We sell crop-care equipment through dealers to growers and spraying contractors, whose fields are often too small, wet or steep for a tractor. We need an electric agricultural spraying quadcopter drone that our dealers can sell, demonstrate and repair.

1. It carries 19 litres (19 kg) of spray liquid. Take-off mass, full, stays below 50 kg.
2. It sprays a full tank in no more than 7 minutes. One charge covers that with at least a quarter left.
3. Full thrust is at least 1.5 times the full take-off weight.
4. For transport in a pickup it packs down by hand, without tools, to under 800 mm wide. It stays packed while carried upright, and nothing that packs down can work loose in flight.
5. It stands unaided on level ground at every stage of packing, with the battery in or out. Only its feet come within 50 mm of the ground.
6. It survives landing full with one side first, at twice its weight.
7. Refilling and changing the battery need no tools. The filler opening is at least 75 mm clear, and liquid must not slop out in flight.
8. It works daily in spray mist, fertiliser, dust and rain, and is rinsed after use. Spraying stops without dripping.
9. It flies planned routes by satellite, follows the ground, senses obstacles ahead, gives the pilot a forward view and can be seen at dusk.
10. Dealers replace the parts that wear or break in a crash with hand tools, one at a time.
11. We expect to sell 400 a year. This is a middle-priced professional machine: cost matters, but not at the expense of repair. Keep the outlay on tooling in proportion to the volume.

**Design reasoning**

## What 45 kg in the air asks for

I budget 26 kg empty with the battery, so 45 kg full: 441 N, or 110 N a rotor. The cases that size the machine are:

- **Hover.** A 1,052 mm rotor sweeps 0.87 m² and needs 800 W ideally, or about 1,230 W at 65% efficiency. At an estimated 2,350 rpm that is 5.0 N m.
- **Full thrust.** The motor's peak is 9.5 N m. Thrust follows torque, so 110 × 9.5 / 5.0 ≈ 209 N a rotor. The speed cap given at the end leaves about 189 N in flight; the parts are sized for the 209.
- **Landing.** Twice the weight on one side's two legs is 441 N a leg.

A 900 mm rotor would need 1,230 × 1,052 / 900 ≈ 1,440 W, all of the motor's rating. So I take the larger one. Fore and aft the rotor axes are 1,054 mm apart, so the discs clear by 2 mm in plan; they also lie on two levels.

## Getting 1.24 m between rotors into 800 mm

Fixed arms fail at once: the motors alone stand 1,236 mm apart. Arms that fold down fail too, because the rotor is 581 mm out and the front arm only 355 mm above the floor. So the arms fold level, the front pair back and the rear pair forward. In one plane they would collide. The rear arms therefore lie 61 mm higher, which leaves 21 mm between the crossed tubes. With the blades laid along the arms, the width is about 680 mm.

Each rear nozzle hanger would strike the front arm on the way. It turns up through 100° on a sleeve and clicks in at both ends.

## The arm and its lock

Full thrust puts 209 N × 574 mm = 120 N m on the hinge root. An over-centre latch would take this on one hook: 2.4 kN over the root's 50 mm height, with play as it wears. I use a gland nut round the arm instead. Its M45 × 2 nose screws into the root and presses the arm's flange onto the root's floor. Seven turns (14 mm) free it. A ball plunger clicking into 24 notches stops it working back.

The arm is a 40 × 37 mm carbon tube. At the pin holes in its root end the net section has a modulus of 1,455 mm³, so 209 N × 500 mm gives 72 MPa.

Folded, each tube snaps into a clip whose jaws overlap it by 1.8 mm a side.

## A frame round the tank

The liquid must sit between the rotors, so that the balance barely shifts as it drains. A central spine would split the tank. Two extruded rails pass either side, and the tank hangs between them by its shoulders. The battery stands behind it and the avionics lie in front. On top of the tank, the 250 mm pack would reach 782 mm high and crowd the filler.

Milled hinge roots join the rails to pairs of deck plates. Two 6 mm dowels, 48 mm apart, locate each root on its rail. If they took all the fore-and-aft moment, each would see 209 × 431 / 48 ≈ 1.9 kN, or about 66 MPa in shear. The battery's bay interrupts the rear decks, so a dowelled cross plate ties the rear roots.

## Rotors

Each motor is a direct-drive outrunner, rated 5.5 N m against 5.0 in hover. Its shaft runs in two 6001 bearings, preloaded by a wave washer. The speed controller sits in a finned housing under the motor, in the downwash. In the body it would need three heavy leads through each 28 mm hinge bore instead of two.

The blades swing on pivots, so they fold, and spinning pulls them straight. They pull about 3 kN at full power, so each bolt is held above and below the blade.

## Liquid

Eight nozzles at 0.4 L/min and 0.3 MPa pass 3.2 L/min, which empties 19 L in 5.9 minutes. They hang on forks near the rotors, where the downwash carries the spray into the crop. A central boom wide enough to match would need its own fold. The pump gives 5 L/min open and 0.35 MPa. Liquid runs from the sump through a strainer, flow meter and pump to four 8 mm hoses under the arms, then 6 mm branches. The front hoses have a slack loop at the fold and stay connected.

## Legs

The skids are 25 × 1.5 mm tube. If the foot's inner end took the whole 441 N, the toe bend would see 441 × 142 / 614 ≈ 102 MPa.

Beside a front socket, the landing puts 32 N m on a 38 mm strip of the lower deck. At 3 mm that gives up to 560 MPa, and the deck bends. So it is 5 mm thick, like the rear one: 560 × 3² / 5² ≈ 202 MPa, under the alloy's yield of about 240. The rear feet bear farther out: 441 N × 91 mm ≈ 40 N m on a 40.6 mm strip gives about 237 MPa. That leaves almost nothing in hand, so the rear lower deck must be thicker; 6 mm would bring it to about 165.

## Materials and processes at 400 a year

| Pieces | Material | Process, and what it asks |
|---|---|---|
| Rails; motor and hanger clamps | aluminium 6063-T6 | extruded, then machined; constant section |
| Roots, hubs, hub caps, controller housings and lids, radar brackets | aluminium 6061-T6 | milled; no dedicated tooling |
| Tube sockets, lock collars, motor bases and bells, leg sockets | aluminium 6061-T6 | turned, milled where needed |
| Decks, rear tie | aluminium 6061-T6 | laser cut, 3 mm; lower decks 5 mm, the rear one to be thickened |
| Battery holder | aluminium 5052-H32 | laser cut and bent |
| Skids, crossbar | aluminium 6061-T6 | tube, sawn; skids bent before ageing to T6 |
| Tank | HDPE | rotationally moulded; cheap mould, even 3 mm wall |
| Canopy, rear cover | ASA | injection moulded; draft, no side cores |
| Trays, blades, stems, forks, leg clamps | PA6-GF30 | injection moulded; blades round an aluminium bush |
| Filler cap | PP | moulded plain, thread turned |
| Lamp lenses; arm clips | PC; TPU | moulded |
| Motor shafts, hanger sleeves, hinge pins | stainless 303 | turned |

Bought: motor kits, controllers, arm tubes, bearings, battery, pump, nozzles, fittings, radars, camera, lamps and avionics.

## Power and signals

The 51.8 V, 20 Ah pack feeds a potted distribution board. Loaded hover draws about 105 A. All four drives at their peak draw about 322 A, against 200 A continuous and 500 A peak from the pack. Front motor leads run inside the rails. Every motor lead passes through its hinge and lies in an open coil in the tube, which gives slack for folding and for lifting the controller out.

## Building and mending it

Rails and roots are screwed together, reamed and dowelled, then joined across by the holder, tie and decks. Trays, legs, electronics and crossbar follow, then the arms, tank, covers, blades and battery.

Two bolts free a hub cap and both blades. Each blade is marked with the grade of its moment, 0.1 g m wide, and a rotor takes two of one grade. So one blade can be replaced alone, by a spare of the grade that its partner bears. Four screws free a motor, whose plug parts as it lifts. A pressed hinge pin would need a drift and press, so it is a sliding fit, greased, and held by an M3 screw. With the cover above it off and the screw out, the key pushes the pin out. The arm is free once its collar is unscrewed, its leads are unplugged and drawn back, and its hose is pulled off.

## Check against the brief

| Need | Verdict |
|---|---|
| 1. 19 L, under 50 kg | 45 kg estimated; to be weighed. That the tank holds 19 L below its neck isn't shown; its volume is to be worked out from the model |
| 2. Spray time, charge | 5.9 min at the nozzles' rating; 105 A for that time uses 10.3 of 20 Ah. Pump flow under pressure and flight current to be tested |
| 3. Thrust 1.5 times weight | about 1.7 estimated at the capped speed given below, against 1.9 without the cap; to be tested |
| 4. Packed width | width met, about 680 mm. The hold of the arm clips, and of the collar and hanger catches in flight, to be tested; strap the arms if it is laid on its side. Nothing yet keeps a folded rotor from turning and swinging its blades out, so each arm needs a blade holder |
| 5. Standing | ground clearance met: 61 mm, under the suction elbow. Standing missed: with the tank empty, battery out and only the rear arms folded, I estimate 8 to 18 mm before it tips. A hand on an arm could use that up, so the skids' feet must reach farther forward, by a length to be worked out from the weighed centre of mass. On a slope, fold with the battery in |
| 6. Landing | met by the sum above for the deck at the front legs, with the present feet: 202 MPa against about 240. Longer feet can raise its 32 N m, and it yields at 32 × 240 / 202 ≈ 38 N m, so the two are sized together. Not shown at the rear legs, where 237 MPa leaves 1%: that deck must be thickened. The rest to be tested |
| 7. Filler, battery | met for the 83 mm opening and for the cap, latch and plug, all worked by hand. The cap's seal and one-way vents to be tested against slopping |
| 8. Environment | sealed modules, drained nose, anti-drip nozzles; to be tested. The motors are open to the air; only their bearings are sealed. Their windings, cores and magnets must therefore be ordered coated, which the motor kit doesn't specify yet |
| 9. Guidance | satellite receiver, two radars, camera and arm lamps fitted; to be tested |
| 10. Repair | met for motors, controllers, nozzles, blades and arms. A skid comes off only together with its two sockets, whose screws lie under the covers. They are bolted onto the new tube, so it too is replaced alone. The crossbar's clamp is undone first, and on the right the battery socket |
| 11. Cost | not costed; the parts' cost, and the moulds' spread over 400 a year, are to be worked out before release |

The blades are my other concern. Warm and damp, I estimate flutter near 3,700 rpm, against some 3,240 at peak torque. That is 14% in hand where light aircraft keep 20%, and a broken blade is thrown. So the speed controllers cap the rotors at 3,700 / 1.2 ≈ 3,080 rpm, which leaves 1.9 × (3,080 / 3,240)² ≈ 1.7 times the weight. The first ones run to full power on a stand, uncapped. That reaches only 3,240 / 3,080, or 5% over the cap, so warm, damp blades must also be driven to 3,700 rpm there, behind a shield and by a stronger motor, before anyone relies on the cap.

The model that follows doesn't have the longer feet, the thicker rear deck or the blade holders yet. They, the costing and the blades' test at 3,700 rpm hold up its release.

design.py (build123d, millimetres) builds the pieces and their assembly, and ends with product, the parts list, where each made piece names the folder of its shop programs. Its other words: bodies: what moves as one, the first standing still; joins: how the copies of a body hold; joints: a tree, each at 0 in the pose drawn; stops: copies that meet at the end of a range; followers: pushed along until they touch; cables: drawn only; order: each copy with the way it comes from, and how far; show: about six seconds of the product at work; limbs: a latch, tab or flap that bends as part of its piece; carries: the load of its use; yearly: how many are made in a year; spec: the ratings, loads, sizes and flows of such a product; drives: what moves each axis; tools: tool points with their payload; balances: it walks, flies, swims or balances; tolerances: datums, sizes and fits that matter, by piece. Part 1 of 5:

FILE: design.py
"""Agricultural spraying quadcopter: 19 litre tank, four folding arms, eight nozzles. The nose points to -Y."""

import math
from collections import namedtuple
from functools import cache

from build123d import *


def sin(angle):
    return math.sin(math.radians(angle))


def cos(angle):
    return math.cos(math.radians(angle))


def tan(angle):
    return math.tan(math.radians(angle))


UP, DOWN = (0, 0, 1), (0, 0, -1)
RIGHT, LEFT = (1, 0, 0), (-1, 0, 0)
AFT, FORE = (0, 1, 0), (0, -1, 0)
BOTH = (1, -1)
BASE = (Align.CENTER, Align.CENTER, Align.MIN)

# A hole: mouth, direction, drill size and depth; thread size and depth; reamed or not; countersink diameter.
Bore = namedtuple("Bore", "at along d depth tap tap_depth ream sink", defaults=(0, 0, False, 0))
PITCH = {3: 0.5, 4: 0.7, 5: 0.8, 6: 1, 10: 1.5, 12: 1.5}
CLEAR = {3: 3.4, 4: 4.5, 5: 5.5, 6: 6.6}


def tapped(at, along, size, depth, through=False):
    """A tapped hole; a blind one is drilled three pitches deeper than its thread."""
    return Bore(tuple(at), tuple(along), size - PITCH[size], depth + 3 * PITCH[size] * (not through), size, depth)


def clearance(at, along, size, depth):
    return Bore(tuple(at), tuple(along), CLEAR[size], depth)


def facing(at, way):
    """A place whose Z axis points that way."""
    return Location(Plane(Vector(at), z_dir=Vector(way)))


def mirrored(half):
    """A whole outline from its right half."""
    return [*half, *((-p[0], *p[1:]) for p in reversed(half) if p[0])]


def rounded(points):
    """The face inside corners (x, y) or (x, y, radius)."""
    if sum(a[0] * b[1] - a[1] * b[0] for a, b in zip(points, [*points[1:], points[0]])) < 0:
        points = points[::-1]
    corners, turns, edges = [Vector(p[0], p[1]) for p in points], [], []
    for k, corner in enumerate(corners):
        radius = points[k][2] if len(points[k]) > 2 else 0
        back, on = (corners[k - 1] - corner).normalized(), (corners[(k + 1) % len(corners)] - corner).normalized()
        half = back.get_angle(on) / 2
        reach = radius / tan(half)
        turns.append((corner + back * reach, corner + (back + on).normalized() * (radius / sin(half) - radius), corner + on * reach) if radius else (corner,))
    for this, following in zip(turns, turns[1:] + turns[:1]):
        if len(this) > 1:
            edges.append(Edge.make_three_point_arc(*this))
        if (this[-1] - following[0]).length > 1e-5:
            edges.append(Edge.make_line(this[-1], following[0]))
    return Face(Wire(edges))


def sketch(points, plane=Plane.XY, inset=0):
    with BuildSketch(plane) as drawn:
        add(rounded(points))
        if inset:
            offset(amount=-inset, kind=Kind.INTERSECTION)
    return drawn.sketch


def turn(profile, mode=Mode.ADD):
    """Revolves a (radius, z) profile about Z."""
    revolve(sketch(profile, Plane.XZ), Axis.Z, mode=mode)


def rod(at, way, d, length, mode=Mode.ADD, end_d=None):
    """A round boss or hole from that place; with end_d it is tapered."""
    plane = Plane(Vector(at), z_dir=Vector(way))
    add(Solid.make_cone(d / 2, end_d / 2, length, plane) if end_d else Solid.make_cylinder(d / 2, length, plane), mode=mode)


def block(x, y, z, mode=Mode.ADD):
    """A box between pairs of coordinates."""
    x, y, z = sorted(x), sorted(y), sorted(z)
    add(Solid.make_box(x[1] - x[0], y[1] - y[0], z[1] - z[0], Plane((x[0], y[0], z[0]))), mode=mode)


def ring(bore, outside, length):
    with BuildPart() as part:
        with BuildSketch():
            Circle(outside / 2)
            Circle(bore / 2, mode=Mode.SUBTRACT)
        extrude(amount=length)
    return part.part


def drill(bores):
    for b in bores:
        rod(b.at, b.along, b.d, b.depth, Mode.SUBTRACT)
        if b.tap:
            rod(b.at, b.along, b.tap, b.tap_depth, Mode.SUBTRACT)
        if b.sink:
            rod(b.at, b.along, b.sink, (b.sink - b.d) / 2, Mode.SUBTRACT, b.d)


def faceted(facets, inset=0, lone=()):
    """The convex body behind (point, outward direction) facets; all but the lone ones have a mirror image in X."""
    images = [(Vector(-Vector(point).X, *tuple(point)[1:]), Vector(-Vector(out).X, *tuple(out)[1:])) for point, out in facets if Vector(out).X]
    with BuildPart() as body:
        Box(2000, 2000, 2000)
        for point, out in (*facets, *images, *lone):
            out = Vector(out).normalized()
            split(bisect_by=Plane(Vector(point) - out * inset, z_dir=out), keep=Keep.BOTTOM)
    return body.part


# ---------------------------------------------------------------- layout

FRAME_Z, SLOPE = 386, 10  # the frame's middle above the floor, and its slope, nose down
ARM_STEP = 30.5  # the front arms lie this much lower, the rear ones higher
FRONT_Z, REAR_Z = FRAME_Z - ARM_STEP, FRAME_Z + ARM_STEP
PIVOT_X, PIVOT_Y, PIVOT_OFFSET = 182, 142, 30  # fold axes, and their distance from the arm's axis
ROOT_BACK_Y = 135  # the backs of the hinge roots
ARM_ANGLE, ARM_LENGTH, FOLDED_ANGLE = 51.5, 581, 3
FOLD = 180 - ARM_ANGLE - FOLDED_ANGLE
FRAME = Location((0, 0, FRAME_Z), (SLOPE, 0, 0))
FRAME_AFT, FRAME_UP = Vector(0, cos(SLOPE), sin(SLOPE)), Vector(0, -sin(SLOPE), cos(SLOPE))
CORNERS = {"front right": (1, -1), "front left": (-1, -1), "rear right": (1, 1), "rear left": (-1, 1)}


def on_frame(x, v, w):
    """A point given across, along and square to the sloping frame."""
    return Vector(x, 0, FRAME_Z) + FRAME_AFT * v + FRAME_UP * w


def arm_place(sx, sy):
    """An open arm: the origin lies on its axis abreast of the pivot, X points to the rotor, Z up."""
    origin = (sx * (PIVOT_X - PIVOT_OFFSET * cos(ARM_ANGLE)), sy * (PIVOT_Y + PIVOT_OFFSET * sin(ARM_ANGLE)), FRAME_Z + sy * ARM_STEP)
    return Location(Plane(origin, x_dir=(sx * sin(ARM_ANGLE), sy * cos(ARM_ANGLE), 0), z_dir=UP))


def spot(place, x=0, y=0, z=0):
    return (place * Pos(x, y, z)).position


def way(place, x=0, y=0, z=0):
    return (spot(place, x, y, z) - spot(place)).normalized()


ARMS = [arm_place(*corner) for corner in CORNERS.values()]
HANDS = [-sx * sy for sx, sy in CORNERS.values()]  # 1 where the pivot lies on the arm's +Y side

# ---------------------------------------------------------------- covers

WALL, DRAFT, BLEND = 2.5, 1, 3.8
SHUT_OFF = 3.5  # the lean of windows and notches, where the mould's halves shut on each other
DECK_T, FLOOR_T, ROOT_H = 3, 5, 50  # the lower decks are thicker: they carry the legs
FRONT_DECKS = (FRONT_Z - ROOT_H / 2 - FLOOR_T, FRONT_Z + ROOT_H / 2)  # undersides of the lower and upper deck
FRONT_DECK_TOPS = (FRONT_DECKS[0] + FLOOR_T, FRONT_DECKS[1] + DECK_T)
REAR_DECKS = (REAR_Z - ROOT_H / 2 - FLOOR_T, REAR_Z + ROOT_H / 2)
Shell = namedtuple("Shell", "outside room cuts beyond")  # the skin, the hollow in it, its windows and wells, and what lies past its rim


def shell_of(shell, bores=()):
    with BuildPart() as part:
        add(shell.outside)
        for body in (shell.room, *shell.cuts, shell.beyond):
            add(body, mode=Mode.SUBTRACT)
        drill(bores)
    return part.part


def well(x, y, seat, toward, size, length=90):
    """A screw well that stands on a deck at height seat and opens toward +Z or -Z: its boss, and its hole."""
    mouth = 2 * size + 1
    with BuildPart() as boss:
        rod((x, y, seat), (0, 0, toward), mouth + 4, length, end_d=mouth + 4 + 2 * length * tan(0.6))
    with BuildPart() as hole:
        rod((x, y, seat + toward * WALL), (0, 0, toward), mouth, length, end_d=mouth + 2 * length * tan(0.6))
        rod((x, y, seat), (0, 0, toward), CLEAR[size], WALL)
    return boss.part, hole.part


def past_rim(line, toward):
    """All that lies above or below a rim, which is given as seen from the side."""
    with BuildPart() as beyond:
        extrude(sketch([(-450, line[0][1]), *line, (450, line[-1][1]), (450, FRAME_Z + toward * 250), (-450, FRAME_Z + toward * 250)], Plane.YZ),
            300, both=True)
    return beyond.part


def pillar(plan, z0, z1, inset=0, draft=DRAFT):
    with BuildPart() as body:
        extrude(sketch(plan, Plane.XY.offset(z0), inset), z1 - z0, taper=draft)
    return body.part


CANOPY_PLAN = mirrored([(189, -120), (189, -137, 8), (146.5, -196, 6), (146.5, -265.5, 14), (97, -321, 14), (65, -352, 10)])
CANOPY_RIM = [(-349, 324), (-318, 359), (-197, 379), (-195, 383.5), (-131, 394.5)]
CANOPY_BACK = -129.5  # its back wall, along the frame
CANOPY_ROWS = [  # y, then (x, z) of the crown, its flank, the valley, the side ridge, two places down the side, and the skirt
    (-116, [(0, 507), (21, 502), (46, 497), (72, 498), (97, 473), (142, 436), (196, 402)]),
    (-153, [(0, 495), (21, 490), (48, 485), (74, 487), (99, 464), (140, 428), (196, 394)]),
    (-204, [(0, 473), (22, 468), (50, 463), (78, 464), (103, 440), (138, 407), (196, 376)]),
    (-243, [(0, 450), (22, 446), (52, 440), (83, 438), (108, 416), (138, 392), (196, 364)]),
    (-283, [(0, 421), (23, 418), (55, 413), (88, 409), (112, 392), (138, 377), (196, 352)]),
    (-318, [(0, 390), (24, 388), (56, 384), (90, 380), (114, 370), (138, 360), (196, 338)]),
    (-360, [(0, 347), (24, 346), (56, 345), (90, 342), (114, 335), (138, 328), (196, 312)]),
]
CANOPY_WELLS = [(s * x, y, FRONT_DECK_TOPS[deck]) for x, y, deck in ((137, -160, 1), (126, -256, 0), (61, -326, 0)) for s in BOTH]


def canopy_dome(inset):
    sections = []
    for k, (y, row) in enumerate(CANOPY_ROWS):
        (y0, before), (y1, after) = CANOPY_ROWS[max(k - 1, 0)], CANOPY_ROWS[min(k + 1, len(CANOPY_ROWS) - 1)]
        points = []
        for i, (x, z) in enumerate(row):
            a, b = row[max(i - 1, 0)], row[min(i + 1, len(row) - 1)]
            across = (b[1] - a[1]) / (b[0] - a[0]) if i else 0
            points.append((x, z - inset * math.hypot(1, across, (after[i][1] - before[i][1]) / (y1 - y0))))
        points = mirrored(points[::-1])
        with BuildSketch(Plane.XZ.offset(-y)) as section:
            with BuildLine():
                add(Edge.make_spline(points, parameters=[-x for x, _ in mirrored(CANOPY_ROWS[2][1][::-1])]))
                Polyline(points[-1], (points[-1][0], 290), (points[0][0], 290), points[0])
            make_face()
        sections.append(section.sketch)
    with BuildPart() as dome:
        loft(sections)
    return dome.part


def canopy_body(inset):
    with BuildPart() as body:
        add(canopy_dome(inset))
        add(pillar(CANOPY_PLAN, 315 - inset, 510, inset), mode=Mode.INTERSECT)
        dome = body.faces().sort_by(SortBy.AREA).filter_by(GeomType.BSPLINE)[-1]
        fillet(dome.edges().sort_by(Axis.Y)[:-1], BLEND - inset)
        split(bisect_by=Plane(on_frame(0, CANOPY_BACK - inset, 0), z_dir=FRAME_AFT), keep=Keep.BOTTOM)
        if inset:
            back = body.faces().filter_by(GeomType.PLANE).sort_by(Axis((0, 0, 0), FRAME_AFT))[-1]
            fillet(back.edges().sort_by(Axis.Z)[1:], 1)
    return body.part


@cache
def canopy_shell():
    bosses, holes = zip(*(well(*at, 1, 3) for at in CANOPY_WELLS))
    with BuildPart() as room:
        add(canopy_body(WALL))
        add(list(bosses), mode=Mode.SUBTRACT)
        fillet(room.edges(Select.NEW), 1.2)
    return Shell(canopy_body(0), room.part, holes, past_rim(CANOPY_RIM, -1).cut(*bosses))


def make_canopy():
    return shell_of(canopy_shell())


NOSE_FLOOR, NOSE_FACE, NOSE_BELT = -52, -352, -14  # on the frame
TRAY_SIDE, TRAY_LAP = 140.5, 3  # the trays' rims lie inside the covers' skirts
NOSE_FACETS = [
    (on_frame(0, 0, NOSE_FLOOR), -FRAME_UP),
    (on_frame(0, NOSE_FACE, 0), -FRAME_AFT),
    ((TRAY_SIDE, 0, 340), (1, 0, -tan(DRAFT))),
    (on_frame(TRAY_SIDE - 0.5, 0, NOSE_BELT), Vector(1, 0, 0) - FRAME_UP * tan(9)),
    (on_frame(64, NOSE_FACE, 0), Vector(cos(40), 0, 0) - FRAME_AFT * sin(40)),
    (on_frame(64, NOSE_FACE, NOSE_BELT), Vector(cos(40), 0, 0) - FRAME_AFT * sin(40) - FRAME_UP * tan(7)),
    ((0, -346, 322), (0, -1, -tan(0.6))),
    ((0, -131, 386), (0, 1, -tan(0.6))),
    ((0, 0, 420), UP),
]
NOSE_RIM = [(-346, 324 + TRAY_LAP), (-315, 359 + TRAY_LAP), (-200, 378.5 + TRAY_LAP), (-165, 383.5), (-131, 383.5)]
NOSE_WELLS = [(s * x, y) for x, y in ((95, -160), (38, -312)) for s in BOTH]
ROOT_NOTCH_X, ROOT_NOTCH_Y = 130, 194.5  # the trays are open where the roots pass
CAMERA_W, CAMERA_SCREW_X = -33, 26
PUMP_V, PUMP_PORT_X = -210, -15
PUMP_FEET, PUMP_EAR_T, PUMP_INSERT_D = [(x, PUMP_V + s * 31) for x in (33, 72) for s in BOTH], 4, 5.6
MANIFOLD_V, MANIFOLD_W, SPLITTER_X = -291, -70, 87
MANIFOLD_FEET = [(PUMP_PORT_X, MANIFOLD_V), (SPLITTER_X, MANIFOLD_V), (-SPLITTER_X, MANIFOLD_V)]
NOSE_GROMMETS = [(102, -186), (18, -272), (-46, -166)]  # for the leads of pump, radars and flow meter
GROMMET_HOLE = 11
NOSE_DRAINS, DRAIN_D = [(s * 48, NOSE_FACE + 7) for s in BOTH], 5  # at the floor's low end
NOSE_BORES = [
    *(Bore(tuple(on_frame(x, v, NOSE_FLOOR)), tuple(FRAME_UP), PUMP_INSERT_D, WALL) for x, v in PUMP_FEET),
    *(clearance(on_frame(x, v, NOSE_FLOOR), FRAME_UP, 3, WALL) for x, v in MANIFOLD_FEET),
    *(Bore(tuple(on_frame(x, v, NOSE_FLOOR)), tuple(FRAME_UP), GROMMET_HOLE, WALL) for x, v in NOSE_GROMMETS),
    *(Bore(tuple(on_frame(x, v, NOSE_FLOOR)), tuple(FRAME_UP), DRAIN_D, WALL) for x, v in NOSE_DRAINS),
    *(clearance(on_frame(s * CAMERA_SCREW_X, NOSE_FACE, CAMERA_W), FRAME_AFT, 3, WALL) for s in BOTH),
    Bore(tuple(on_frame(0, NOSE_FACE, CAMERA_W)), tuple(FRAME_AFT), 10, WALL),
]


def tray_body(facets, inset):
    with BuildPart() as body:
        add(faceted(facets, 4))
        offset(amount=4 - inset)
    return body.part


def root_notch(side, end, z):
    """The opening for a root and its decks in a tray's side, from height z upward."""
    with BuildPart() as notch:
        extrude(sketch([(side * x, end * y) for x, y in ((ROOT_NOTCH_X, 100), (200, 100), (200, ROOT_NOTCH_Y), (ROOT_NOTCH_X, ROOT_NOTCH_Y))],
            Plane.XY.offset(z)), 130, taper=-SHUT_OFF)
    return notch.part


LEG_NOTCH = [(122, -234), (150, -234), (150, -196), (122, -196)]  # where a front leg's window breaks through the tray's side


def leg_window(side, end, z0, z1):
    """The opening for a leg socket that passes a tray's floor between two heights."""
    seat, lift = spot(leg_place(side, end)), skid_plane(side).y_dir
    low, high = leg_point(side, end, z0), seat + lift * ((z1 - seat.Z) / lift.Z)
    with BuildPart() as window:
        with BuildSketch(Plane.XY.offset(z1)):
            with Locations(((low.X + high.X) / 2, (low.Y + high.Y) / 2)):
                SlotCenterToCenter(math.hypot(high.X - low.X, high.Y - low.Y) + 3, LEG_SOCKET_D + 4,
                    rotation=math.degrees(math.atan2(high.Y - low.Y, high.X - low.X)))
        extrude(amount=-60, taper=-SHUT_OFF)
        if end < 0:
            extrude(sketch([(side * x, y) for x, y in LEG_NOTCH], Plane.XY.offset(z1)), -60, taper=-SHUT_OFF)
    return window.part


@cache
def nose_tray_shell():
    bosses, holes = zip(*(well(x, y, FRONT_DECKS[0], -1, 3) for x, y in NOSE_WELLS))
    beyond = past_rim(NOSE_RIM, 1).fuse(*(root_notch(s, -1, FRONT_DECKS[0] - 6.5) for s in BOTH))
    return Shell(tray_body(NOSE_FACETS, 0), tray_body(NOSE_FACETS, WALL).cut(*bosses), (*holes, *(leg_window(s, -1, 290, 307) for s in BOTH)), beyond)


def make_nose_tray():
    return shell_of(nose_tray_shell(), NOSE_BORES)


BAY_PLAY, LINER_T = 0.3, 2  # round the battery, and the liner that guides it
BATTERY_X, BATTERY_Y, BATTERY_Z, BATTERY_R = 90, [ROOT_BACK_Y + BAY_PLAY + y for y in (0, 110)], (258, 508), 6
REAR_FRONT = 133  # the tail tray's front edge
TAIL_FACETS = [
    ((0, REAR_FRONT, 368), (0, sin(6), -cos(6))),
    ((0, 275, 383), (0, sin(22), -cos(22))),
    ((0, 313, 440), (0, 1, -tan(DRAFT))),
    ((TRAY_SIDE, 0, 425), (1, 0, -tan(DRAFT))),
    ((TRAY_SIDE - 0.6, REAR_FRONT, 382), (1, tan(20) * tan(6), -tan(20))),
    ((TRAY_SIDE, 261, 440), (1, 1, -2 * tan(DRAFT))),
    ((0, REAR_FRONT, 440), (0, -1, -tan(0.6))),
    ((0, 0, 490), UP),
]
COVER_FRONT, COVER_SKIRT, COVER_LAP = 132, 452.5, 1.5
TAIL_RIM = [(REAR_FRONT, 445), (200, COVER_SKIRT + COVER_LAP), (320, COVER_SKIRT + COVER_LAP)]
TAIL_WELLS = [(s * x, y) for x, y in ((116, 164), (60, 262)) for s in BOTH]


@cache
def tail_tray_shell():
    bosses, holes = zip(*(well(x, y, REAR_DECKS[0], -1, 3) for x, y in TAIL_WELLS))
    gap = BATTERY_X + 5
    with BuildPart() as bay:
        extrude(sketch(mirrored([(gap, 100), (gap, BATTERY_Y[1] + 3, 4)]), Plane.XY.offset(REAR_DECKS[0])), -40, taper=-SHUT_OFF)
    with BuildPart() as beyond:
        add(past_rim(TAIL_RIM, 1))
        extrude(sketch(mirrored([(200, 100), (200, REAR_FRONT + 8)]), Plane.XY.offset(REAR_DECKS[0] - 6.5)), 130, taper=-SHUT_OFF)
        for s in BOTH:
            add(root_notch(s, 1, REAR_DECKS[0] - 6.5))
    return Shell(tray_body(TAIL_FACETS, 0), tray_body(TAIL_FACETS, WALL).cut(*bosses), (*holes, bay.part, *(leg_window(s, 1, 376, 385) for s in BOTH)),
        beyond.part)


def make_tail_tray():
    return shell_of(tail_tray_shell())


COVER_PLAN = mirrored([(187.5, COVER_FRONT, 4.8), (187.5, 139, 5), (145.5, 197, 6), (145.5, 263, 12), (91, 317.5, 12)])
COVER_RIM = [(COVER_FRONT, 442), (193, COVER_SKIRT), (320, COVER_SKIRT)]
COVER_TOP = 484
COVER_FACETS = [((0, 0, COVER_TOP), UP), ((112, 0, COVER_TOP), (sin(22), 0, cos(22))), ((0, 252, COVER_TOP), (0, sin(12), cos(12))),
    ((112, 240, COVER_TOP), (sin(16), sin(14), 1))]
COVER_WELLS = [(s * x, y, REAR_DECKS[1] + DECK_T) for x, y in ((161.5, 141.5), (92, 283)) for s in BOTH]
LATCH_Y, LATCH_WIDTH, LATCH_WINDOW_X = 190, 30, 131  # on the left of the battery
BATTERY_SOCKET_X, BATTERY_SOCKET_Y, BATTERY_SOCKET_SIZE = 121, 229, (24, 35)
NOTCH_X, NOTCH_WIDTH, NOTCH_FLOOR = 105, 40, 457  # the socket stands in a notch of the cover's right flank


def cover_body(inset):
    with BuildPart() as body:
        add(pillar(COVER_PLAN, 440 - inset, 490, inset))
        add(faceted(COVER_FACETS, inset), mode=Mode.INTERSECT)
        fillet([e for e in body.edges() if e.bounding_box().min.Z > COVER_RIM[-1][1] + 1], BLEND - inset)
    return body.part


def cover_notch(wall):
    half, r = NOTCH_WIDTH / 2 + wall, 3 + wall
    plan = [(NOTCH_X - wall, -half, r), (170, -half), (170, half), (NOTCH_X - wall, half, r)]
    with BuildPart() as notch:
        extrude(sketch(plan, Plane((0, BATTERY_SOCKET_Y, NOTCH_FLOOR - wall))), 40, taper=-2 * DRAFT)
        fillet(notch.edges().group_by(Axis.Z)[0], BLEND - WALL + wall)
    return notch.part


def cover_window(outline, z):
    """An opening that has that outline at height z, and widens upward."""
    with BuildPart() as window:
        extrude(sketch(outline, Plane.XY.offset(z)), COVER_TOP + 1 - z, taper=-SHUT_OFF)
        extrude(sketch(outline, Plane.XY.offset(z)), COVER_RIM[0][1] - 1 - z, taper=SHUT_OFF)
    return window.part


@cache
def rear_cover_shell():
    bosses, holes = zip(*(well(*at, 1, 3) for at in COVER_WELLS))
    gap, back, latch = BATTERY_X + 1, BATTERY_Y[1] + 1, LATCH_WIDTH / 2 + 2  # the opening's edge laps over the liner
    ends = [(BATTERY_X + 4, 100), (BATTERY_X + 4, COVER_FRONT + 5), (gap, COVER_FRONT + 5)]
    bay = [*ends, (gap, back, BATTERY_R), (-gap, back, BATTERY_R), (-gap, LATCH_Y + latch, 3), (-LATCH_WINDOW_X, LATCH_Y + latch, 3),
        (-LATCH_WINDOW_X, LATCH_Y - latch, 3), (-gap, LATCH_Y - latch, 3), *((-x, y) for x, y in ends[::-1])]
    wide, long = (v / 2 + 0.5 for v in BATTERY_SOCKET_SIZE)
    socket = [(BATTERY_SOCKET_X + s * wide, BATTERY_SOCKET_Y + t * long, 3) for s, t in ((1, 1), (-1, 1), (-1, -1), (1, -1))]
    with BuildPart() as room:
        add(cover_body(WALL))
        add(cover_notch(WALL), mode=Mode.SUBTRACT)
        fillet(room.edges(Select.NEW), 1.2)
    return Shell(cover_body(0).cut(cover_notch(0)), room.part.cut(*bosses),
        (*holes, cover_window(bay, COVER_TOP - 12), cover_window(socket, NOTCH_FLOOR - 3)), past_rim(COVER_RIM, -1).cut(*bosses))


def make_rear_cover():
    return shell_of(rear_cover_shell())


# ---------------------------------------------------------------- tank

TANK_WALL, TANK_R = 3, 11
TANK_SEAT = 27  # the shoulders' undersides, on the frame
TANK_ENDS = [(on_frame(0, -125.5, 0), -FRAME_AFT), ((0, 128, 0), AFT)]
TANK_SHOULDER = [
    *TANK_ENDS, ((0, 0, 532), UP), (on_frame(0, 0, TANK_SEAT), -FRAME_UP), ((171, 0, 0), RIGHT), ((92, 0, 532), (sin(42), 0, cos(42))),
    ((0, -98, 532), (0, -sin(25), cos(25))), ((0, 72, 532), (0, sin(20), cos(20))),
    (on_frame(171, -96, 0), Vector(1, 0, 0) - FRAME_AFT), ((171, 100, 0), (1, 1, 0)),
]
BELLY_X = 92
TANK_BELLY = [*((Vector(at) - Vector(out), out) for at, out in TANK_ENDS), ((0, 0, 470), UP), ((BELLY_X, 0, 0), RIGHT), ((0, 0, 124), DOWN),
    ((0, 128, 166), (0, sin(22), -cos(22)))]
TANK_RISE = ((BELLY_X, -20, 138), (sin(12), 0, -cos(12)))  # the floor rises on the side away from the filler
FILLER = facing((-79, 4, 538), (-sin(10), 0, cos(10)))  # the neck's shoulder
NECK_D, NECK_HOLE = 113, 83
FILLER_THREAD, FILLER_PITCH, FILLER_STEP, FILLER_TOP = 104, 6, 13, 32  # a coarse thread 104 x 6, moulded on the neck and cut in the cap
RIB_DEPTH, RIB_CREST, RIB_FLANK, RIB_START, RIB_HALF_TURNS = 2.5, 1.4, 20, 17.6, 3  # the thread's rib
NECK_R = FILLER_THREAD / 2 - RIB_DEPTH
SUMP = facing((2, -20, 113), (sin(8), 0, -cos(8)))  # the face of the outlet boss
SUMP_D, SUMP_HOLE = 50, 24
TANK_RECESS = [(-135, 259), (-8, 259, 8), (-8, 366, 8), (-135, 366)]
TANK_RAISED = [(20, 259, 8), (68, 259, 10), (118, 380, 5), (20, 380, 8)]
TANK_PANEL_DEPTH = 1.6  # the panels stiffen the flanks
TANK_SCOOP = [((0, -131, 506), (0, sin(12), -cos(12))), ((0, -131, 506), (0, cos(42), -sin(42))), ((57, -131, 506), (cos(25), 0.3, -sin(25))),
    ((0, 0, 560), UP), ((0, -180, 0), FORE)]
SCOOP_R = 6
TANK_SCREWS = [(s * 138, v) for s in BOTH for v in (-45, 45)]  # on the frame
TANK_INSERT_D, TANK_INSERT_H = 15, 14  # blind moulded pockets for its nuts, so that the wet wall stays whole
TANK_BORES = [Bore(tuple(spot(SUMP)), tuple(way(SUMP, z=-1)), SUMP_HOLE, TANK_WALL),
    Bore(tuple(spot(FILLER, z=FILLER_TOP)), tuple(way(FILLER, z=-1)), NECK_HOLE, TANK_WALL)]


def thread_rib(root, crest, z, width=RIB_CREST, half_turns=RIB_HALF_TURNS):
    """The neck's rib, or the cap's groove, between two radii, from height z upward."""
    sunk = root - 0.5
    foot = width / 2 + (crest - sunk) * tan(RIB_FLANK)
    section = [(sunk, z - foot), (crest, z - width / 2), (crest, z + width / 2), (sunk, z + foot)]
    with BuildPart() as half_turn:
        sweep(sketch(section, Plane.XZ), Edge.make_helix(FILLER_PITCH, FILLER_PITCH / 2, root, (0, 0, z)), is_frenet=True)
    return [Pos(0, 0, k * FILLER_PITCH / 2) * Rot(0, 0, 180 * k) * half_turn.part for k in range(half_turns)]


@cache
def tank_form():
    with BuildPart() as scoop:
        add(faceted(TANK_SCOOP, SCOOP_R))
        offset(amount=SCOOP_R)
    with BuildPart() as shoulder:
        add(faceted(TANK_SHOULDER, TANK_R))
        offset(amount=TANK_R)
    with BuildPart() as belly:
        add(faceted(TANK_BELLY, TANK_R, [TANK_RISE]))
        offset(amount=TANK_R)
    with BuildPart() as neck:
        turn([(0, 0), (NECK_D / 2, 0, 6), (NECK_D / 2, -60), (0, -60)])
    with BuildPart() as form:
        add(shoulder.part)
        add(belly.part)
        add(FILLER * neck.part)
        add(scoop.part, mode=Mode.SUBTRACT)
    return form.part


@cache
def tank_body(inset):
    r, high = TANK_INSERT_D / 2 + inset, TANK_INSERT_H + inset
    with BuildPart() as insert:
        turn([(0, -1), (r, -1), (r, high, inset), (0, high)])
    with BuildPart() as neck:
        crest, foot, step = FILLER_THREAD / 2, -0.3 - inset, FILLER_STEP - 0.7 * inset
        turn([(0, -10), (crest + 0.2, -10), (crest + 0.2, foot), (crest - inset, foot, inset), (crest - inset, step), (NECK_R - inset, step + RIB_DEPTH),
            (NECK_R - inset, FILLER_TOP - inset, 2.7 if inset else 3.2), (0, FILLER_TOP - inset)])
        if not inset:
            add(thread_rib(NECK_R, crest, RIB_START))
    with BuildPart() as body:
        add(tank_form())
        if inset:
            offset(amount=-inset)
        add(FILLER * neck.part)
        rod(spot(SUMP, z=-inset), way(SUMP, z=-1), SUMP_D - inset, 26, end_d=SUMP_D + 64 - inset)
        for side in BOTH:
            wall, shift = BELLY_X - inset, inset * tan(22.5)
            extrude(sketch(TANK_RECESS, Plane.YZ.offset(side * (wall + 1)), -shift - 1), TANK_PANEL_DEPTH + 1, dir=(-side, 0, 0), taper=45, mode=Mode.SUBTRACT)
            extrude(sketch(TANK_RAISED, Plane.YZ.offset(side * wall), shift), TANK_PANEL_DEPTH, dir=(side, 0, 0), taper=45)
        for x, v in TANK_SCREWS:
            add(FRAME * Pos(x, v, TANK_SEAT) * insert.part, mode=Mode.SUBTRACT)
    return body.part


def make_tank():
    with BuildPart() as tank:
        add(tank_body(0))
        add(tank_body(TANK_WALL), mode=Mode.SUBTRACT)
        drill(TANK_BORES)
    return tank.part


# ---------------------------------------------------------------- blades

BLADE_PIVOT, BLADE_Z, BLADE_ROOT_D, BLADE_ROOT_T, BLADE_SLEEVE_D = 36, 104, 30, 12, 10
# The eye is moulded solid round a turned bush, whose flange evens the wall; the knit line lies on its outer, unloaded side
BLADE_BUSH = [(6.5, BLADE_ROOT_T / 2), (6.5, 1, 0.4), (12, 1)]
SHANK_FLUTES, SHANK_FLUTE_WIDTH, SHANK_SKIN = [(12.4, 8.8, 84), (14, 0.5, 92), (12.4, -7.9, 70)], 3.2, 4  # under the shank: start, place, end
# The foil rises a little from the shank, so that the blade's pull (3 kN at full power) balances most of the thrust's moment at the eye.
BLADE_ROWS = [  # radius; leading edge across and up; trailing edge across and up; thickness, camber, and thickness of the trailing edge
    (40, 13.5, 0, -13.5, 0, 12.4, 0, 10), (52, 13.7, 0, -13.9, 0, 12.4, 0, 10), (68, 14.4, 0.9, -15.7, -1, 10.6, 0.2, 6.5), (86, 15.5, 2.5, -20, -3.5, 8.2, 0.8, 3),
    (130, 20, 7, -37, -9.5, 6.7, 2.4, 0.8), (174, 24, 9.5, -49.5, -14, 6.6, 3.4, 0.6), (218, 23.5, 7.5, -47, -11.5, 6.2, 3.2, 0.6),
    (262, 21.5, 4.5, -41, -8, 5.6, 2.8, 0.6), (306, 20, 3.5, -35.5, -6, 4.8, 2.5, 0.6), (350, 18, 2.5, -31, -5, 4, 2.2, 0.6),
    (394, 15.5, 1.8, -26, -4, 3.3, 1.9, 0.6), (438, 13, 1, -20.5, -3, 2.6, 1.5, 0.6), (482, 9, 0.4, -14, -2, 2.1, 1, 0.6),
    (508, 5.5, 0, -9.5, -1.3, 1.7, 0.6, 0.6), (526, 2, -0.2, -5, -0.8, 1.3, 0.2, 0.6),
]
FOIL = [(1, 0), (0.8, 0.43), (0.55, 0.82), (0.3, 1), (0.12, 0.84), (0.03, 0.48)]  # from the tail: place on the chord, and share of the thickness


@cache
def blade_foil():
    sections, round_it = [], [s * math.sqrt(k) for s in BOTH for k, _ in FOIL] + [0]
    for radius, lead, lead_z, trail, trail_z, thick, camber, edge in BLADE_ROWS:
        nose, tail = Vector(lead, lead_z), Vector(trail, trail_z)
        back, belly = ([nose + (tail - nose) * k + Vector(0, 4 * k * (1 - k) * camber + s * (share * thick + (k > 0.3) * (1 - share) * edge) / 2)
            for k, share in FOIL] for s in BOTH)
        with BuildSketch(Plane.YZ.offset(radius - BLADE_PIVOT)) as section:
            with BuildLine():
                add(Edge.make_spline([*back, nose, *belly[::-1]], parameters=sorted(round_it)))
                Line(belly[0], back[0])
            make_face()
        sections.append(section.sketch)
    with BuildPart() as foil:
        loft(sections)
    return foil.part


@cache
def shank_flutes():
    """They run along the load, and leave ribs of the shank's full depth."""
    with BuildPart() as flutes:
        with BuildSketch(Plane.XY.offset(-BLADE_ROOT_T)):
            for start, y, end in SHANK_FLUTES:
                with Locations(((start + end) / 2, y)):
                    SlotOverall(end - start, SHANK_FLUTE_WIDTH)
        extrude(amount=2 * BLADE_ROOT_T, taper=0.6)
        add(Pos(0, 0, -SHANK_SKIN) * blade_foil(), mode=Mode.INTERSECT)
    return flutes.part


def make_blade_bush(bore=BLADE_SLEEVE_D):
    with BuildPart() as bush:
        half = [(bore / 2, BLADE_ROOT_T / 2), *BLADE_BUSH]
        turn([*half, *((r, -z, *blend) for r, z, *blend in half[::-1])])
    return bush.part


def make_blade(spin=1):
    """spin 1 turns anticlockwise as seen from above. The origin is the middle of the pivot; the shank leaves the eye at its full thickness."""
    half, r = BLADE_ROOT_T / 2, BLADE_ROOT_D / 2
    with BuildPart() as blade:
        add(blade_foil())
        for s in BOTH:
            block((-r, 2 * r), (-r, r), (s * half, s * BLADE_ROOT_T), Mode.SUBTRACT)
        turn([(0, -half), (r - 0.15, -half), (r, 0), (r - 0.15, half), (0, half)])
        add(shank_flutes(), mode=Mode.SUBTRACT)
        add(make_blade_bush(0), mode=Mode.SUBTRACT)
        if spin < 0:
            mirror(about=Plane.XZ, mode=Mode.REPLACE)
    return blade.part


# ---------------------------------------------------------------- landing gear

SKID_D, SKID_WALL, SKID_X, SKID_SPLAY, SKID_TOE = 25, 1.5, 174, 10, 1.3
SKID_R = 56  # the least that the tube bears; the toe is one bend, so that the foot reaches under the half-folded machine
SKID_BENDS = [(y, z, SKID_R) for y, z in ((-327.4, 0), (-135, 0), (-56, 88), (105, 88), (190, 0), (378, 0))]  # in the skid's plane
LEG_RAKE = 20.7
LEG_SOCKET_D, LEG_SOCKET_PLUG = 30, 24
LEG_SOCKET_LENGTH = {-1: 78, 1: 61}
LEG_BOLT_AT, LEG_SCREW_OFFSET = 46, 7


def skid_plane(side):
    along = Vector(side * sin(SKID_TOE), cos(SKID_TOE), 0)
    up = Vector(-side * cos(SKID_TOE) * sin(SKID_SPLAY), sin(SKID_TOE) * sin(SKID_SPLAY), cos(SKID_SPLAY))
    return Plane((side * SKID_X, 0, SKID_D / 2), x_dir=along, z_dir=along.cross(up))


def leg_way(side, end):
    """Up along the front (end -1) or rear leg."""
    plane = skid_plane(side)
    return plane.y_dir * cos(LEG_RAKE) - plane.x_dir * end * sin(LEG_RAKE)


def leg_point(side, end, z):
    knee, up = skid_plane(side).from_local_coords(SKID_BENDS[0 if end < 0 else -1][:2]), leg_way(side, end)
    return knee + up * ((z - knee.Z) / up.Z)


def leg_place(side, end):
    """A leg socket: the origin is the middle of its seat on the lower deck, Z runs up the leg and Y lies level."""
    seat, up = leg_point(side, end, (FRONT_DECKS if end < 0 else REAR_DECKS)[0]), leg_way(side, end)
    return Location(Plane(seat, x_dir=Vector(UP) - up * up.Z, z_dir=up))


def leg_lean(end):
    return leg_way(1, end).get_angle(Vector(UP))


def leg_socket_bores(end):
    down = (-sin(leg_lean(end)), 0, -cos(leg_lean(end)))
    return [*(tapped((0, s * LEG_SCREW_OFFSET, 0), down, 5, 11) for s in BOTH), Bore((0, LEG_SOCKET_D / 2, -LEG_BOLT_AT), FORE, 5.1, LEG_SOCKET_D)]


def leg_socket_bore(end):
    r, length = SKID_D / 2 + 0.05, LEG_SOCKET_LENGTH[end]
    return [(r + 0.5, -length), (r, -length + 0.5), (r, -LEG_SOCKET_PLUG), (0, -LEG_SOCKET_PLUG)]


def make_leg_socket(end):
    length, r = LEG_SOCKET_LENGTH[end], LEG_SOCKET_D / 2
    with BuildPart() as socket:
        turn([*leg_socket_bore(end), (0, 10), (r, 10), (r, -length)])
        split(bisect_by=Plane((0, 0, 0), z_dir=(sin(leg_lean(end)), 0, cos(leg_lean(end)))), keep=Keep.BOTTOM)
        drill(leg_socket_bores(end))
    return socket.part


def skid_line(side):
    """The tube's corners in the skid's plane, from the front leg's top to the rear one's."""
    front, rear = (skid_plane(side).to_local_coords(spot(leg_place(side, end), z=-LEG_SOCKET_PLUG)) for end in (-1, 1))
    return [(front.X, front.Y, 0), *SKID_BENDS, (rear.X, rear.Y, 0)]


CROSSBAR_Z, CROSSBAR_D, CROSSBAR_WALL, CROSSBAR_SHORT = 183, 20, 1.5, 16
TEE_WALL, TEE_HALF, TEE_BRANCH, TEE_SCREW, TEE_GAP = 3, 24, 42, 28, 0.4


def skid_bores(side):
    local = skid_plane(side).location.inverse()
    return [Bore(tuple(spot(local * leg_place(side, end), 0, SKID_D / 2, -LEG_BOLT_AT)), tuple(way(local * leg_place(side, end), y=-1)), 5.1, SKID_D)
        for end in (-1, 1)]


def make_skid(side):
    corners = skid_line(side)
    loop = rounded(corners).outer_wire().edges()
    ends = Vector(corners[0][:2]), Vector(corners[-1][:2])
    path = Wire([e for e in loop if (e.center() - (ends[0] + ends[1]) / 2).length > 1])
    with BuildPart() as skid:
        with BuildSketch(Plane(path @ 0, z_dir=path % 0)):
            Circle(SKID_D / 2)
            Circle(SKID_D / 2 - SKID_WALL, mode=Mode.SUBTRACT)
        sweep(path=path)
        drill(skid_bores(side))
    return skid.part


def tee_place(side):
    """Where the crossbar meets a front leg: X runs along the bar toward the middle, and the leg lies in the XY plane."""
    return Location(Plane(leg_point(side, -1, CROSSBAR_Z), x_dir=(-side, 0, 0), z_dir=Vector(-side, 0, 0).cross(leg_way(side, -1))))


TEE_LEG = Vector(-leg_way(1, -1).X, math.sqrt(1 - leg_way(1, -1).X ** 2), 0)
TEE_SCREWS = [(TEE_SCREW, 0, 4, CROSSBAR_D / 2 + TEE_WALL + 0.6), (22, 17.5, 3, 4)]  # place, size, height of the seat
TEE_GUSSET = [(8, -5), (22, -5), (22, -12), (12, -22), (8, -22)]
CROSSBAR_HALF = leg_point(1, -1, CROSSBAR_Z).X - CROSSBAR_SHORT
CROSSBAR = Location(Plane((0, leg_point(1, -1, CROSSBAR_Z).Y, CROSSBAR_Z), x_dir=RIGHT, z_dir=way(tee_place(1), z=1)))
CROSSBAR_BORES = [clearance((s * (CROSSBAR_HALF + CROSSBAR_SHORT - TEE_SCREW), 0, CROSSBAR_D / 2), DOWN, 4, CROSSBAR_D) for s in BOTH]


def make_crossbar():
    with BuildPart() as bar:
        with BuildSketch(Plane.YZ):
            Circle(CROSSBAR_D / 2)
            Circle(CROSSBAR_D / 2 - CROSSBAR_WALL, mode=Mode.SUBTRACT)
        extrude(amount=CROSSBAR_HALF, both=True)
        drill(CROSSBAR_BORES)
    return bar.part


def make_tee_shell(side):
    """One half of the clamp between leg and crossbar; side 1 is the half toward +Z."""
    with BuildPart() as shell:
        rod(TEE_LEG * -30, TEE_LEG, SKID_D + 2 * TEE_WALL, 60)
        rod((0, 0, 0), RIGHT, CROSSBAR_D + 2 * TEE_WALL, 50)
        for x, y, size, seat in TEE_SCREWS:
            rod((x, y, 0), UP, 2 * size + 2.5, seat, end_d=2 * size + 2)
        extrude(sketch([(10, 5), (26, 5), (26, 17.5), (22, 21.5), (10, 21.5)]), TEE_SCREWS[1][3] - 1, taper=2)
        extrude(sketch(TEE_GUSSET), TEE_WALL, taper=2)
        rod(TEE_LEG * -31, TEE_LEG, SKID_D, 62, Mode.SUBTRACT)
        rod((0, 0, 0), RIGHT, CROSSBAR_D, 51, Mode.SUBTRACT)
        for at, out in ((TEE_LEG * TEE_HALF, TEE_LEG), (TEE_LEG * -TEE_HALF, -TEE_LEG), (Vector(TEE_BRANCH, 0, 0), Vector(RIGHT))):
            split(bisect_by=Plane(at, z_dir=out + Vector(0, 0, tan(DRAFT))), keep=Keep.BOTTOM)
        split(bisect_by=Plane.XY.offset(TEE_GAP))
        drill([clearance((x, y, seat), DOWN, size, seat) for x, y, size, seat in TEE_SCREWS])
        if side < 0:
            mirror(about=Plane.XY, mode=Mode.REPLACE)
    return shell.part


# The radar brackets, about the crossbar: X points aft and Y up.
RADAR_TILT, RADAR_BRACKET_X, RADAR_BRACKET_T = 15, 24, 8
RADAR_FOOT = -23
RADAR_LEAN = Vector(sin(RADAR_TILT), cos(RADAR_TILT), 0)
RADAR_BACK = Vector(cos(RADAR_TILT), -sin(RADAR_TILT), 0)
RADAR_SEAT = Vector(-13, 24, 0)  # the middle of the forward radar's back
RADAR_SCREWS, GROUND_RADAR_SCREWS, GROUND_RADAR_Y = (-2, 23), (-29, 27), -2
RADAR_BRACKET = [
    (-33, RADAR_FOOT), (31, RADAR_FOOT), (31, RADAR_FOOT + 5), (21, RADAR_FOOT + 5, 2.5), (21, 7), (13, 7, 2.5), (9, 14, 6),
    (*tuple(RADAR_SEAT + RADAR_BACK * 5 - RADAR_LEAN * 9)[:2], 2.5), tuple(RADAR_SEAT + RADAR_BACK * 5 + RADAR_LEAN * 28)[:2],
    tuple(RADAR_SEAT + RADAR_LEAN * 28)[:2],
    (*tuple(RADAR_SEAT - RADAR_LEAN * (42 / cos(RADAR_TILT)))[:2], 2.1), (-33, RADAR_FOOT + 5),
]
RADAR_BRACKET_BORES = [
    *(clearance(RADAR_SEAT + RADAR_LEAN * k, RADAR_BACK, 3, 5) for k in RADAR_SCREWS),
    *(clearance((x, RADAR_FOOT, 0), AFT, 3, 5) for x in GROUND_RADAR_SCREWS),
    tapped((16.5, RADAR_FOOT, 0), AFT, 4, -RADAR_FOOT - 1, through=True), clearance((16.5, 7, 0), FORE, 4, 6),
]


def make_radar_bracket():
    with BuildPart() as bracket:
        extrude(sketch(RADAR_BRACKET), RADAR_BRACKET_T / 2, both=True)
        Cylinder(CROSSBAR_D / 2, RADAR_BRACKET_T, mode=Mode.SUBTRACT)
        block((0, 25), (-1, 1), (-5, 5), Mode.SUBTRACT)
        drill(RADAR_BRACKET_BORES)
    return bracket.part


# ---------------------------------------------------------------- frame

RAIL_IN, RAIL_OUT, RAIL_H, RAIL_FLOOR, RAIL_WEB = 147, 171, 50, 3.5, 8
RAIL_HALF, RAIL_BEVEL = 130.5, 13  # at its inner face; the ends stand upright, and are bevelled to close on the roots
RAIL_SCREWS, RAIL_DOWELS = (86, 98, 110), (74, 122)  # the dowels carry the arm's moment, the screws only clamp
DOWEL_D, DOWEL_LENGTH, DOWEL_SEAT = 6, 20, 8
PIN_PRESS = 0.02  # the dowels' holes are reamed so much under size
DOWEL_HOLE = DOWEL_D - PIN_PRESS
RAIL_OUTLINE = [(RAIL_IN, -25, 1), (RAIL_OUT, -25, 2), (RAIL_OUT, 25, 2), (130, 25, 1), (130, 22, 1), (RAIL_IN, 22, 1)]
RAIL_VOID = [(149, RAIL_FLOOR - 25, 1), (169, RAIL_FLOOR - 25, 1), (169, -10, 1), (166, -8, 1), (166, 8, 1), (169, 10, 1), (169, 23, 1), (149, 23, 1),
    (149, 8, 1), (155, 6, 1), (155, -6, 1), (149, -8, 1)]
ARM_CLIP_Y, ARM_CLIP_REACH, ARM_CLIP_RISE, ARM_CLIP_SCREW = {-1: -32, 1: 47}, 46, 23, 12  # the rear pair stand 15 farther from the middle to clear the collars
RAIL_HOSE_V, RAIL_HOSE_X = (-72, 83), 164


def arm_clip_screws(end):
    return [(ARM_CLIP_Y[end] + s * ARM_CLIP_SCREW, FRAME_Z + end * (ARM_STEP - ARM_CLIP_RISE)) for s in BOTH]


def rail_bores(side):
    local = FRAME.inverse()
    return [
        *(tapped((side * RAIL_IN, s * v, 0), (side, 0, 0), 6, RAIL_WEB, through=True) for v in RAIL_SCREWS for s in BOTH),
        *(Bore((side * RAIL_IN, s * v, 0), (side, 0, 0), DOWEL_HOLE, RAIL_WEB, ream=True) for v in RAIL_DOWELS for s in BOTH),
        *(tapped(spot(local, side * RAIL_OUT, y, z), (-side, 0, 0), 4, 5, through=True) for end in BOTH for y, z in arm_clip_screws(end)),
        *(clearance((x, v, RAIL_H / 2), DOWN, 6, 3) for x, v in TANK_SCREWS if x * side > 0),
        *(tapped((side * (RAIL_HOSE_X - 10), v, -RAIL_H / 2), UP, 3, RAIL_FLOOR, through=True) for v in RAIL_HOSE_V),
    ]

def make_rail(side):
    with BuildPart() as rail:
        with BuildSketch(Plane.XZ):
            add(rounded([(side * x, w, r) for x, w, r in RAIL_OUTLINE]))
            add(rounded([(side * x, w, r) for x, w, r in RAIL_VOID]), mode=Mode.SUBTRACT)
        extrude(amount=RAIL_HALF + RAIL_H, both=True)
        for end in BOTH:
            split(bisect_by=Plane((side * RAIL_IN, end * RAIL_HALF, 0), z_dir=(-side * tan(RAIL_BEVEL), end, -end * tan(SLOPE))), keep=Keep.BOTTOM)
        drill(rail_bores(side))
    return rail.part


TANK_PAD, DAMPING_PAD = ((22, 180), 3, TANK_SEAT - RAIL_H / 2), ((68, 42), 4, 4)  # size, corner radius and thickness


def make_pad(size, radius, thickness):
    with BuildPart() as pad:
        with BuildSketch():
            RectangleRounded(*size, radius)
        extrude(amount=thickness)
    return pad.part


ARM_CLIP_R, ARM_CLIP_WIDTH, ARM_CLIP_WEB = (20.3, 27), 15, 5
ARM_CLIP_STRUT = [(-ARM_CLIP_REACH, -1), (-14, -21), (-10, 23), (-ARM_CLIP_REACH, 44)]
ARM_CLIP_MOUTH = [(9, 18.2), (12, 18.2), (40, 31)]  # the upper jaw's lip and lead-in: it gives 1.8 to let the tube pass
ARM_CLIP_FOOT = ((-ARM_CLIP_REACH, 4 - ARM_CLIP_REACH), (-16, 16), (-1, 47))
ARM_CLIP_POCKET = [(ARM_CLIP_FOOT[0][1], 3, 1), (-20.5, -13.5, 0.5), (-26, 4, 8), (-17.5, 21.5, 1), (ARM_CLIP_FOOT[0][1], 35.5, 1)]


def make_arm_clip():
    """The origin is the middle of the folded tube; the rail's face lies at -X."""
    foot, (inner, outer) = -ARM_CLIP_REACH, ARM_CLIP_R
    with BuildPart() as clip:
        with BuildSketch(Plane.XZ):
            Circle(outer)
            add(rounded(ARM_CLIP_STRUT))
            Circle(inner, mode=Mode.SUBTRACT)
            add(rounded([(0, 0), *ARM_CLIP_MOUTH, *((x, -z) for x, z in ARM_CLIP_MOUTH[::-1])]), mode=Mode.SUBTRACT)
        extrude(amount=ARM_CLIP_WIDTH / 2, both=True)
        for s in BOTH:
            extrude(sketch(ARM_CLIP_POCKET, Plane.XZ.offset(s * ARM_CLIP_WEB / 2)), 5 * s, mode=Mode.SUBTRACT)
        block(*ARM_CLIP_FOOT)
        for s in BOTH:  # open slots for the screws
            with BuildSketch(Plane.YZ.offset(foot)):
                with Locations((s * (ARM_CLIP_SCREW + 3), ARM_CLIP_RISE)):
                    SlotCenterToCenter(6, CLEAR[4])
            extrude(amount=4, mode=Mode.SUBTRACT)
    return clip.part


# The hinge root is drawn in the front right arm's coordinates; the opposite hand is its mirror image in Z.
ROOT_FACE, ROOT_FLOOR, ROOT_WALL_BACK, CABLE_BORE, CABLE_BORE_END = 7, -11, -15, 28, -24
ROOT_WINDOW_HALF, ROOT_WINDOW_END, ROOT_WINDOW_FLOOR, ROOT_WINDOW_R = 23, 14, 4, 2.1  # the rectangular window in its face
LOCK_THREAD, LOCK_PITCH, LOCK_TURNS, LOCK_THREAD_END = 45, 2, 7, -7  # M45 x 2 behind the window, and the turns that free the arm
LOCK_CORE = LOCK_THREAD - LOCK_PITCH
FAIRING_W, FAIRING_BACK, FAIRING_X = (-31.4, 30), -10, 141.5  # the face rises past the decks' edges, and slopes with the frame
ROOT_END_X, ROOT_TAB_X, ROOT_TAB_END, ROOT_TAB_LOW, ROOT_STEP_Y, ROOT_STEP_R = 110, 135, 66, -2, ROOT_BACK_Y - 6, 4
ROOT_SIDE_Y = -spot(ARMS[0], ROOT_FACE, -PIVOT_OFFSET).Y
TONGUE_HALF, BUSH_FLANGE = 17.5, 1
ROOT_SLOT_HALF = TONGUE_HALF + BUSH_FLANGE + 0.1
HINGE_PIN_D, HINGE_PIN_LENGTH, HINGE_PIN_PLAY, HINGE_WEB = 6, 50, 0.03, 4  # the pin slides in, up to a web through which its screw holds it
HINGE_SEAT = HINGE_PIN_LENGTH + HINGE_WEB - ROOT_H / 2  # of the screw's head, from the arm's axis
DECK_SCREWS = [(126, 140.5), (143, 140.5), (135, 188)]
HOLDER_SCREWS, HOLDER_DOWELS = [(116, -7), (116, 7), (123.5, 0)], [(117, -17), (117, 17)]  # across and up
RAIL_CABLE_X, RAIL_CABLE_Z, RAIL_CABLE_HOLE = 160.5, -7, 16
Plunger = namedtuple("Plunger", "thread length ball stroke")
LOCK_PLUNGER, LOCK_DETENT_R = Plunger(5, 12, 3, 0.9), 26.5  # in the root's face, opposite the pivot


def in_root(x, y, z=0):
    """A point of the frame's plan in the root's coordinates."""
    return spot(ARMS[0].inverse(), x, -y, FRONT_Z + z)


def root_corner(x, y, radius=0):
    return (in_root(x, y).X, in_root(x, y).Y, radius)


def ear_corner(x):
    """Where a line parallel to the root's face, x along the arm, meets the plane of its back."""
    return x, (in_root(0, ROOT_BACK_Y).Y + (x - in_root(0, ROOT_BACK_Y).X) / tan(ARM_ANGLE))


ROOT_IN, ROOT_AFT = way(ARMS[0].inverse(), x=-1), way(ARMS[0].inverse(), y=1)
ROOT_PLAN = [
    (ROOT_FACE, -PIVOT_OFFSET), (*ear_corner(ROOT_FACE), ROOT_FACE), root_corner(RAIL_IN, ROOT_BACK_Y, 5.5), root_corner(RAIL_IN, ROOT_TAB_END, 2),
    root_corner(ROOT_TAB_X, ROOT_TAB_END, 2),
    root_corner(ROOT_TAB_X, ROOT_BACK_Y, 5.5), root_corner(ROOT_END_X, ROOT_BACK_Y, 2), root_corner(ROOT_END_X, ROOT_BACK_Y + 11, 4),
    (ROOT_WALL_BACK, ear_corner(ROOT_WALL_BACK)[1] - 11 / sin(ARM_ANGLE), 5.5),
    (ROOT_WALL_BACK, ear_corner(ROOT_WALL_BACK)[1] - (ROOT_SIDE_Y - ROOT_BACK_Y - 11) / sin(ARM_ANGLE), 5.5),
    root_corner(ROOT_END_X, ROOT_SIDE_Y - 11, 4), root_corner(ROOT_END_X, ROOT_SIDE_Y, 4),
]


def face_line(x_arm, x=None, y=None):
    """The point in the frame's plan, at that x or y, of a line parallel to the root's face."""
    run = x_arm - in_root(0, 0).X
    return (x, (run - x * sin(ARM_ANGLE)) / cos(ARM_ANGLE)) if y is None else ((run - y * cos(ARM_ANGLE)) / sin(ARM_ANGLE), y)


FAIRING_PLAN = [*ROOT_PLAN[:2], ear_corner(FAIRING_BACK), root_corner(*face_line(FAIRING_BACK, FAIRING_X)), root_corner(FAIRING_X, ROOT_SIDE_Y)]
ROOT_WINDOW = [(y, s * ROOT_WINDOW_HALF, ROOT_WINDOW_R) for s in BOTH for y in (ROOT_WINDOW_END, -ROOT_WINDOW_HALF)[::s]]


def handed(v, hand):
    return (v.X, v.Y, hand * v.Z)


def fairing_planes(hand):
    """The fairing's two sloping edges, looking outward."""
    local = ARMS[0].inverse()
    return [Plane(handed(spot(local, *on_frame(0, 0, w)), hand), z_dir=handed(way(local, *FRAME_UP * w), hand)) for w in FAIRING_W]


def root_bores(hand):
    def through_tab(v):
        at = on_frame(ROOT_TAB_X, -v, 0)
        return handed(in_root(at.X, -at.Y, at.Z - FRONT_Z), hand), tuple(-ROOT_IN)

    half, tab, wall = ROOT_H / 2, RAIL_IN - ROOT_TAB_X, ROOT_FACE - ROOT_WALL_BACK
    return [
        Bore((0, PIVOT_OFFSET, hand * (-half - 2)), (0, 0, hand), HINGE_PIN_D + HINGE_PIN_PLAY, HINGE_PIN_LENGTH + 2, ream=True),
        clearance((0, PIVOT_OFFSET, hand * HINGE_SEAT), (0, 0, -hand), 3, HINGE_WEB),
        Bore((0, PIVOT_OFFSET, hand * (HINGE_SEAT + 8)), (0, 0, -hand), HINGE_PIN_D + 0.5, 8),
        *(tapped(in_root(x, y, s * half), (0, 0, -s), 5, 10) for x, y in DECK_SCREWS for s in BOTH),
        tapped(handed(in_root(*COVER_WELLS[0][:2], -half), hand), (0, 0, hand), 3, 6),
        *(clearance(*through_tab(v), 6, tab) for v in RAIL_SCREWS),
        *(tapped(in_root(x, ROOT_BACK_Y, z), -ROOT_AFT, 5, 11, through=True) for x, z in HOLDER_SCREWS),
        clearance((ROOT_WALL_BACK - 1, -LOCK_DETENT_R, 0), RIGHT, LOCK_PLUNGER.thread, wall - LOCK_PLUNGER.length),
        tapped((ROOT_FACE, -LOCK_DETENT_R, 0), LEFT, LOCK_PLUNGER.thread, LOCK_PLUNGER.length + 1, through=True),
        *(Bore(*through_tab(v), DOWEL_HOLE, tab, ream=True) for v in RAIL_DOWELS),
        *(Bore(tuple(in_root(x, ROOT_BACK_Y, z)), tuple(-ROOT_AFT), DOWEL_HOLE, DOWEL_SEAT, ream=True) for x, z in HOLDER_DOWELS),
        Bore(handed(in_root(RAIL_CABLE_X, ROOT_BACK_Y - 2, RAIL_CABLE_Z), hand), tuple(-ROOT_AFT), RAIL_CABLE_HOLE, 20),
    ]


def make_root(hand):
    with BuildPart() as root:
        extrude(sketch(FAIRING_PLAN), ROOT_H, both=True)
        for plane in fairing_planes(hand):
            split(bisect_by=plane, keep=Keep.BOTTOM)
        extrude(sketch(ROOT_PLAN), ROOT_H / 2, both=True)
        step = [(0, hand * ROOT_TAB_LOW, ROOT_STEP_R), (80, hand * ROOT_TAB_LOW), (80, -hand * ROOT_H), (0, -hand * ROOT_H)]
        extrude(sketch(step, Plane(in_root(ROOT_TAB_X, ROOT_STEP_Y), x_dir=ROOT_AFT, z_dir=-ROOT_IN)), 20, both=True, mode=Mode.SUBTRACT)
        for d, end in ((CABLE_BORE, CABLE_BORE_END), (LOCK_CORE, ROOT_FLOOR), (LOCK_THREAD, LOCK_THREAD_END)):
            rod((ROOT_FACE, 0, 0), LEFT, d, ROOT_FACE - end, Mode.SUBTRACT)
        extrude(sketch(ROOT_WINDOW, Plane.YZ.offset(ROOT_WINDOW_FLOOR)), ROOT_FACE, mode=Mode.SUBTRACT)
        block((ROOT_FLOOR, 20), (0, 60), (-ROOT_SLOT_HALF, ROOT_SLOT_HALF), Mode.SUBTRACT)
        drill(root_bores(hand))
    return root.part


# Decks: the right half of the outline, windows, and holes
DECK_SIDE, DECK_EDGE = FAIRING_X - 0.5, FAIRING_BACK - 0.5
DECK_EAR = [(*face_line(DECK_EDGE, y=ROOT_BACK_Y), 1.5), (*face_line(DECK_EDGE, DECK_SIDE), 1), (DECK_SIDE, ROOT_SIDE_Y, 2)]
Deck = namedtuple("Deck", "outline windows bores thickness", defaults=(DECK_T,))
BOARD_Y, BOARD_SIZE, BOARD_SCREWS, STANDOFF_D = 278, (110, 54), [(s * 24, y) for s in BOTH for y in (-22, 22)], 4.2
LATCH_SCREWS = [(-105, LATCH_Y + s * 8) for s in BOTH]
KEY_HOLE = 7  # a hexagon key reaches the rear legs' screws through the upper deck, the right one's through the socket's window
BATTERY_SOCKET_HOLES = [(0, s * 23) for s in BOTH]
BATTERY_SOCKET_SCREWS = [(BATTERY_SOCKET_X + x, BATTERY_SOCKET_Y + y) for x, y in BATTERY_SOCKET_HOLES]


def both_sides(windows):
    return [*windows, *([(-p[0], *p[1:]) for p in window] for window in windows)]


def deck_bores(end, taps=(), plain=(), thickness=DECK_T):
    return [
        *(clearance((s * x, end * y, thickness), DOWN, 5, thickness) for x, y in DECK_SCREWS for s in BOTH),
        *(tapped((x, y, thickness), DOWN, size, thickness, through=True) for x, y, size in taps),
        *(clearance((x, y, thickness), DOWN, size, thickness) for x, y, size in plain),
    ]


def leg_screws(end):
    return [spot(leg_place(side, end), y=s * LEG_SCREW_OFFSET) for side in BOTH for s in BOTH]


def forward(points):
    return [(p[0], -p[1], *p[2:]) for p in points]
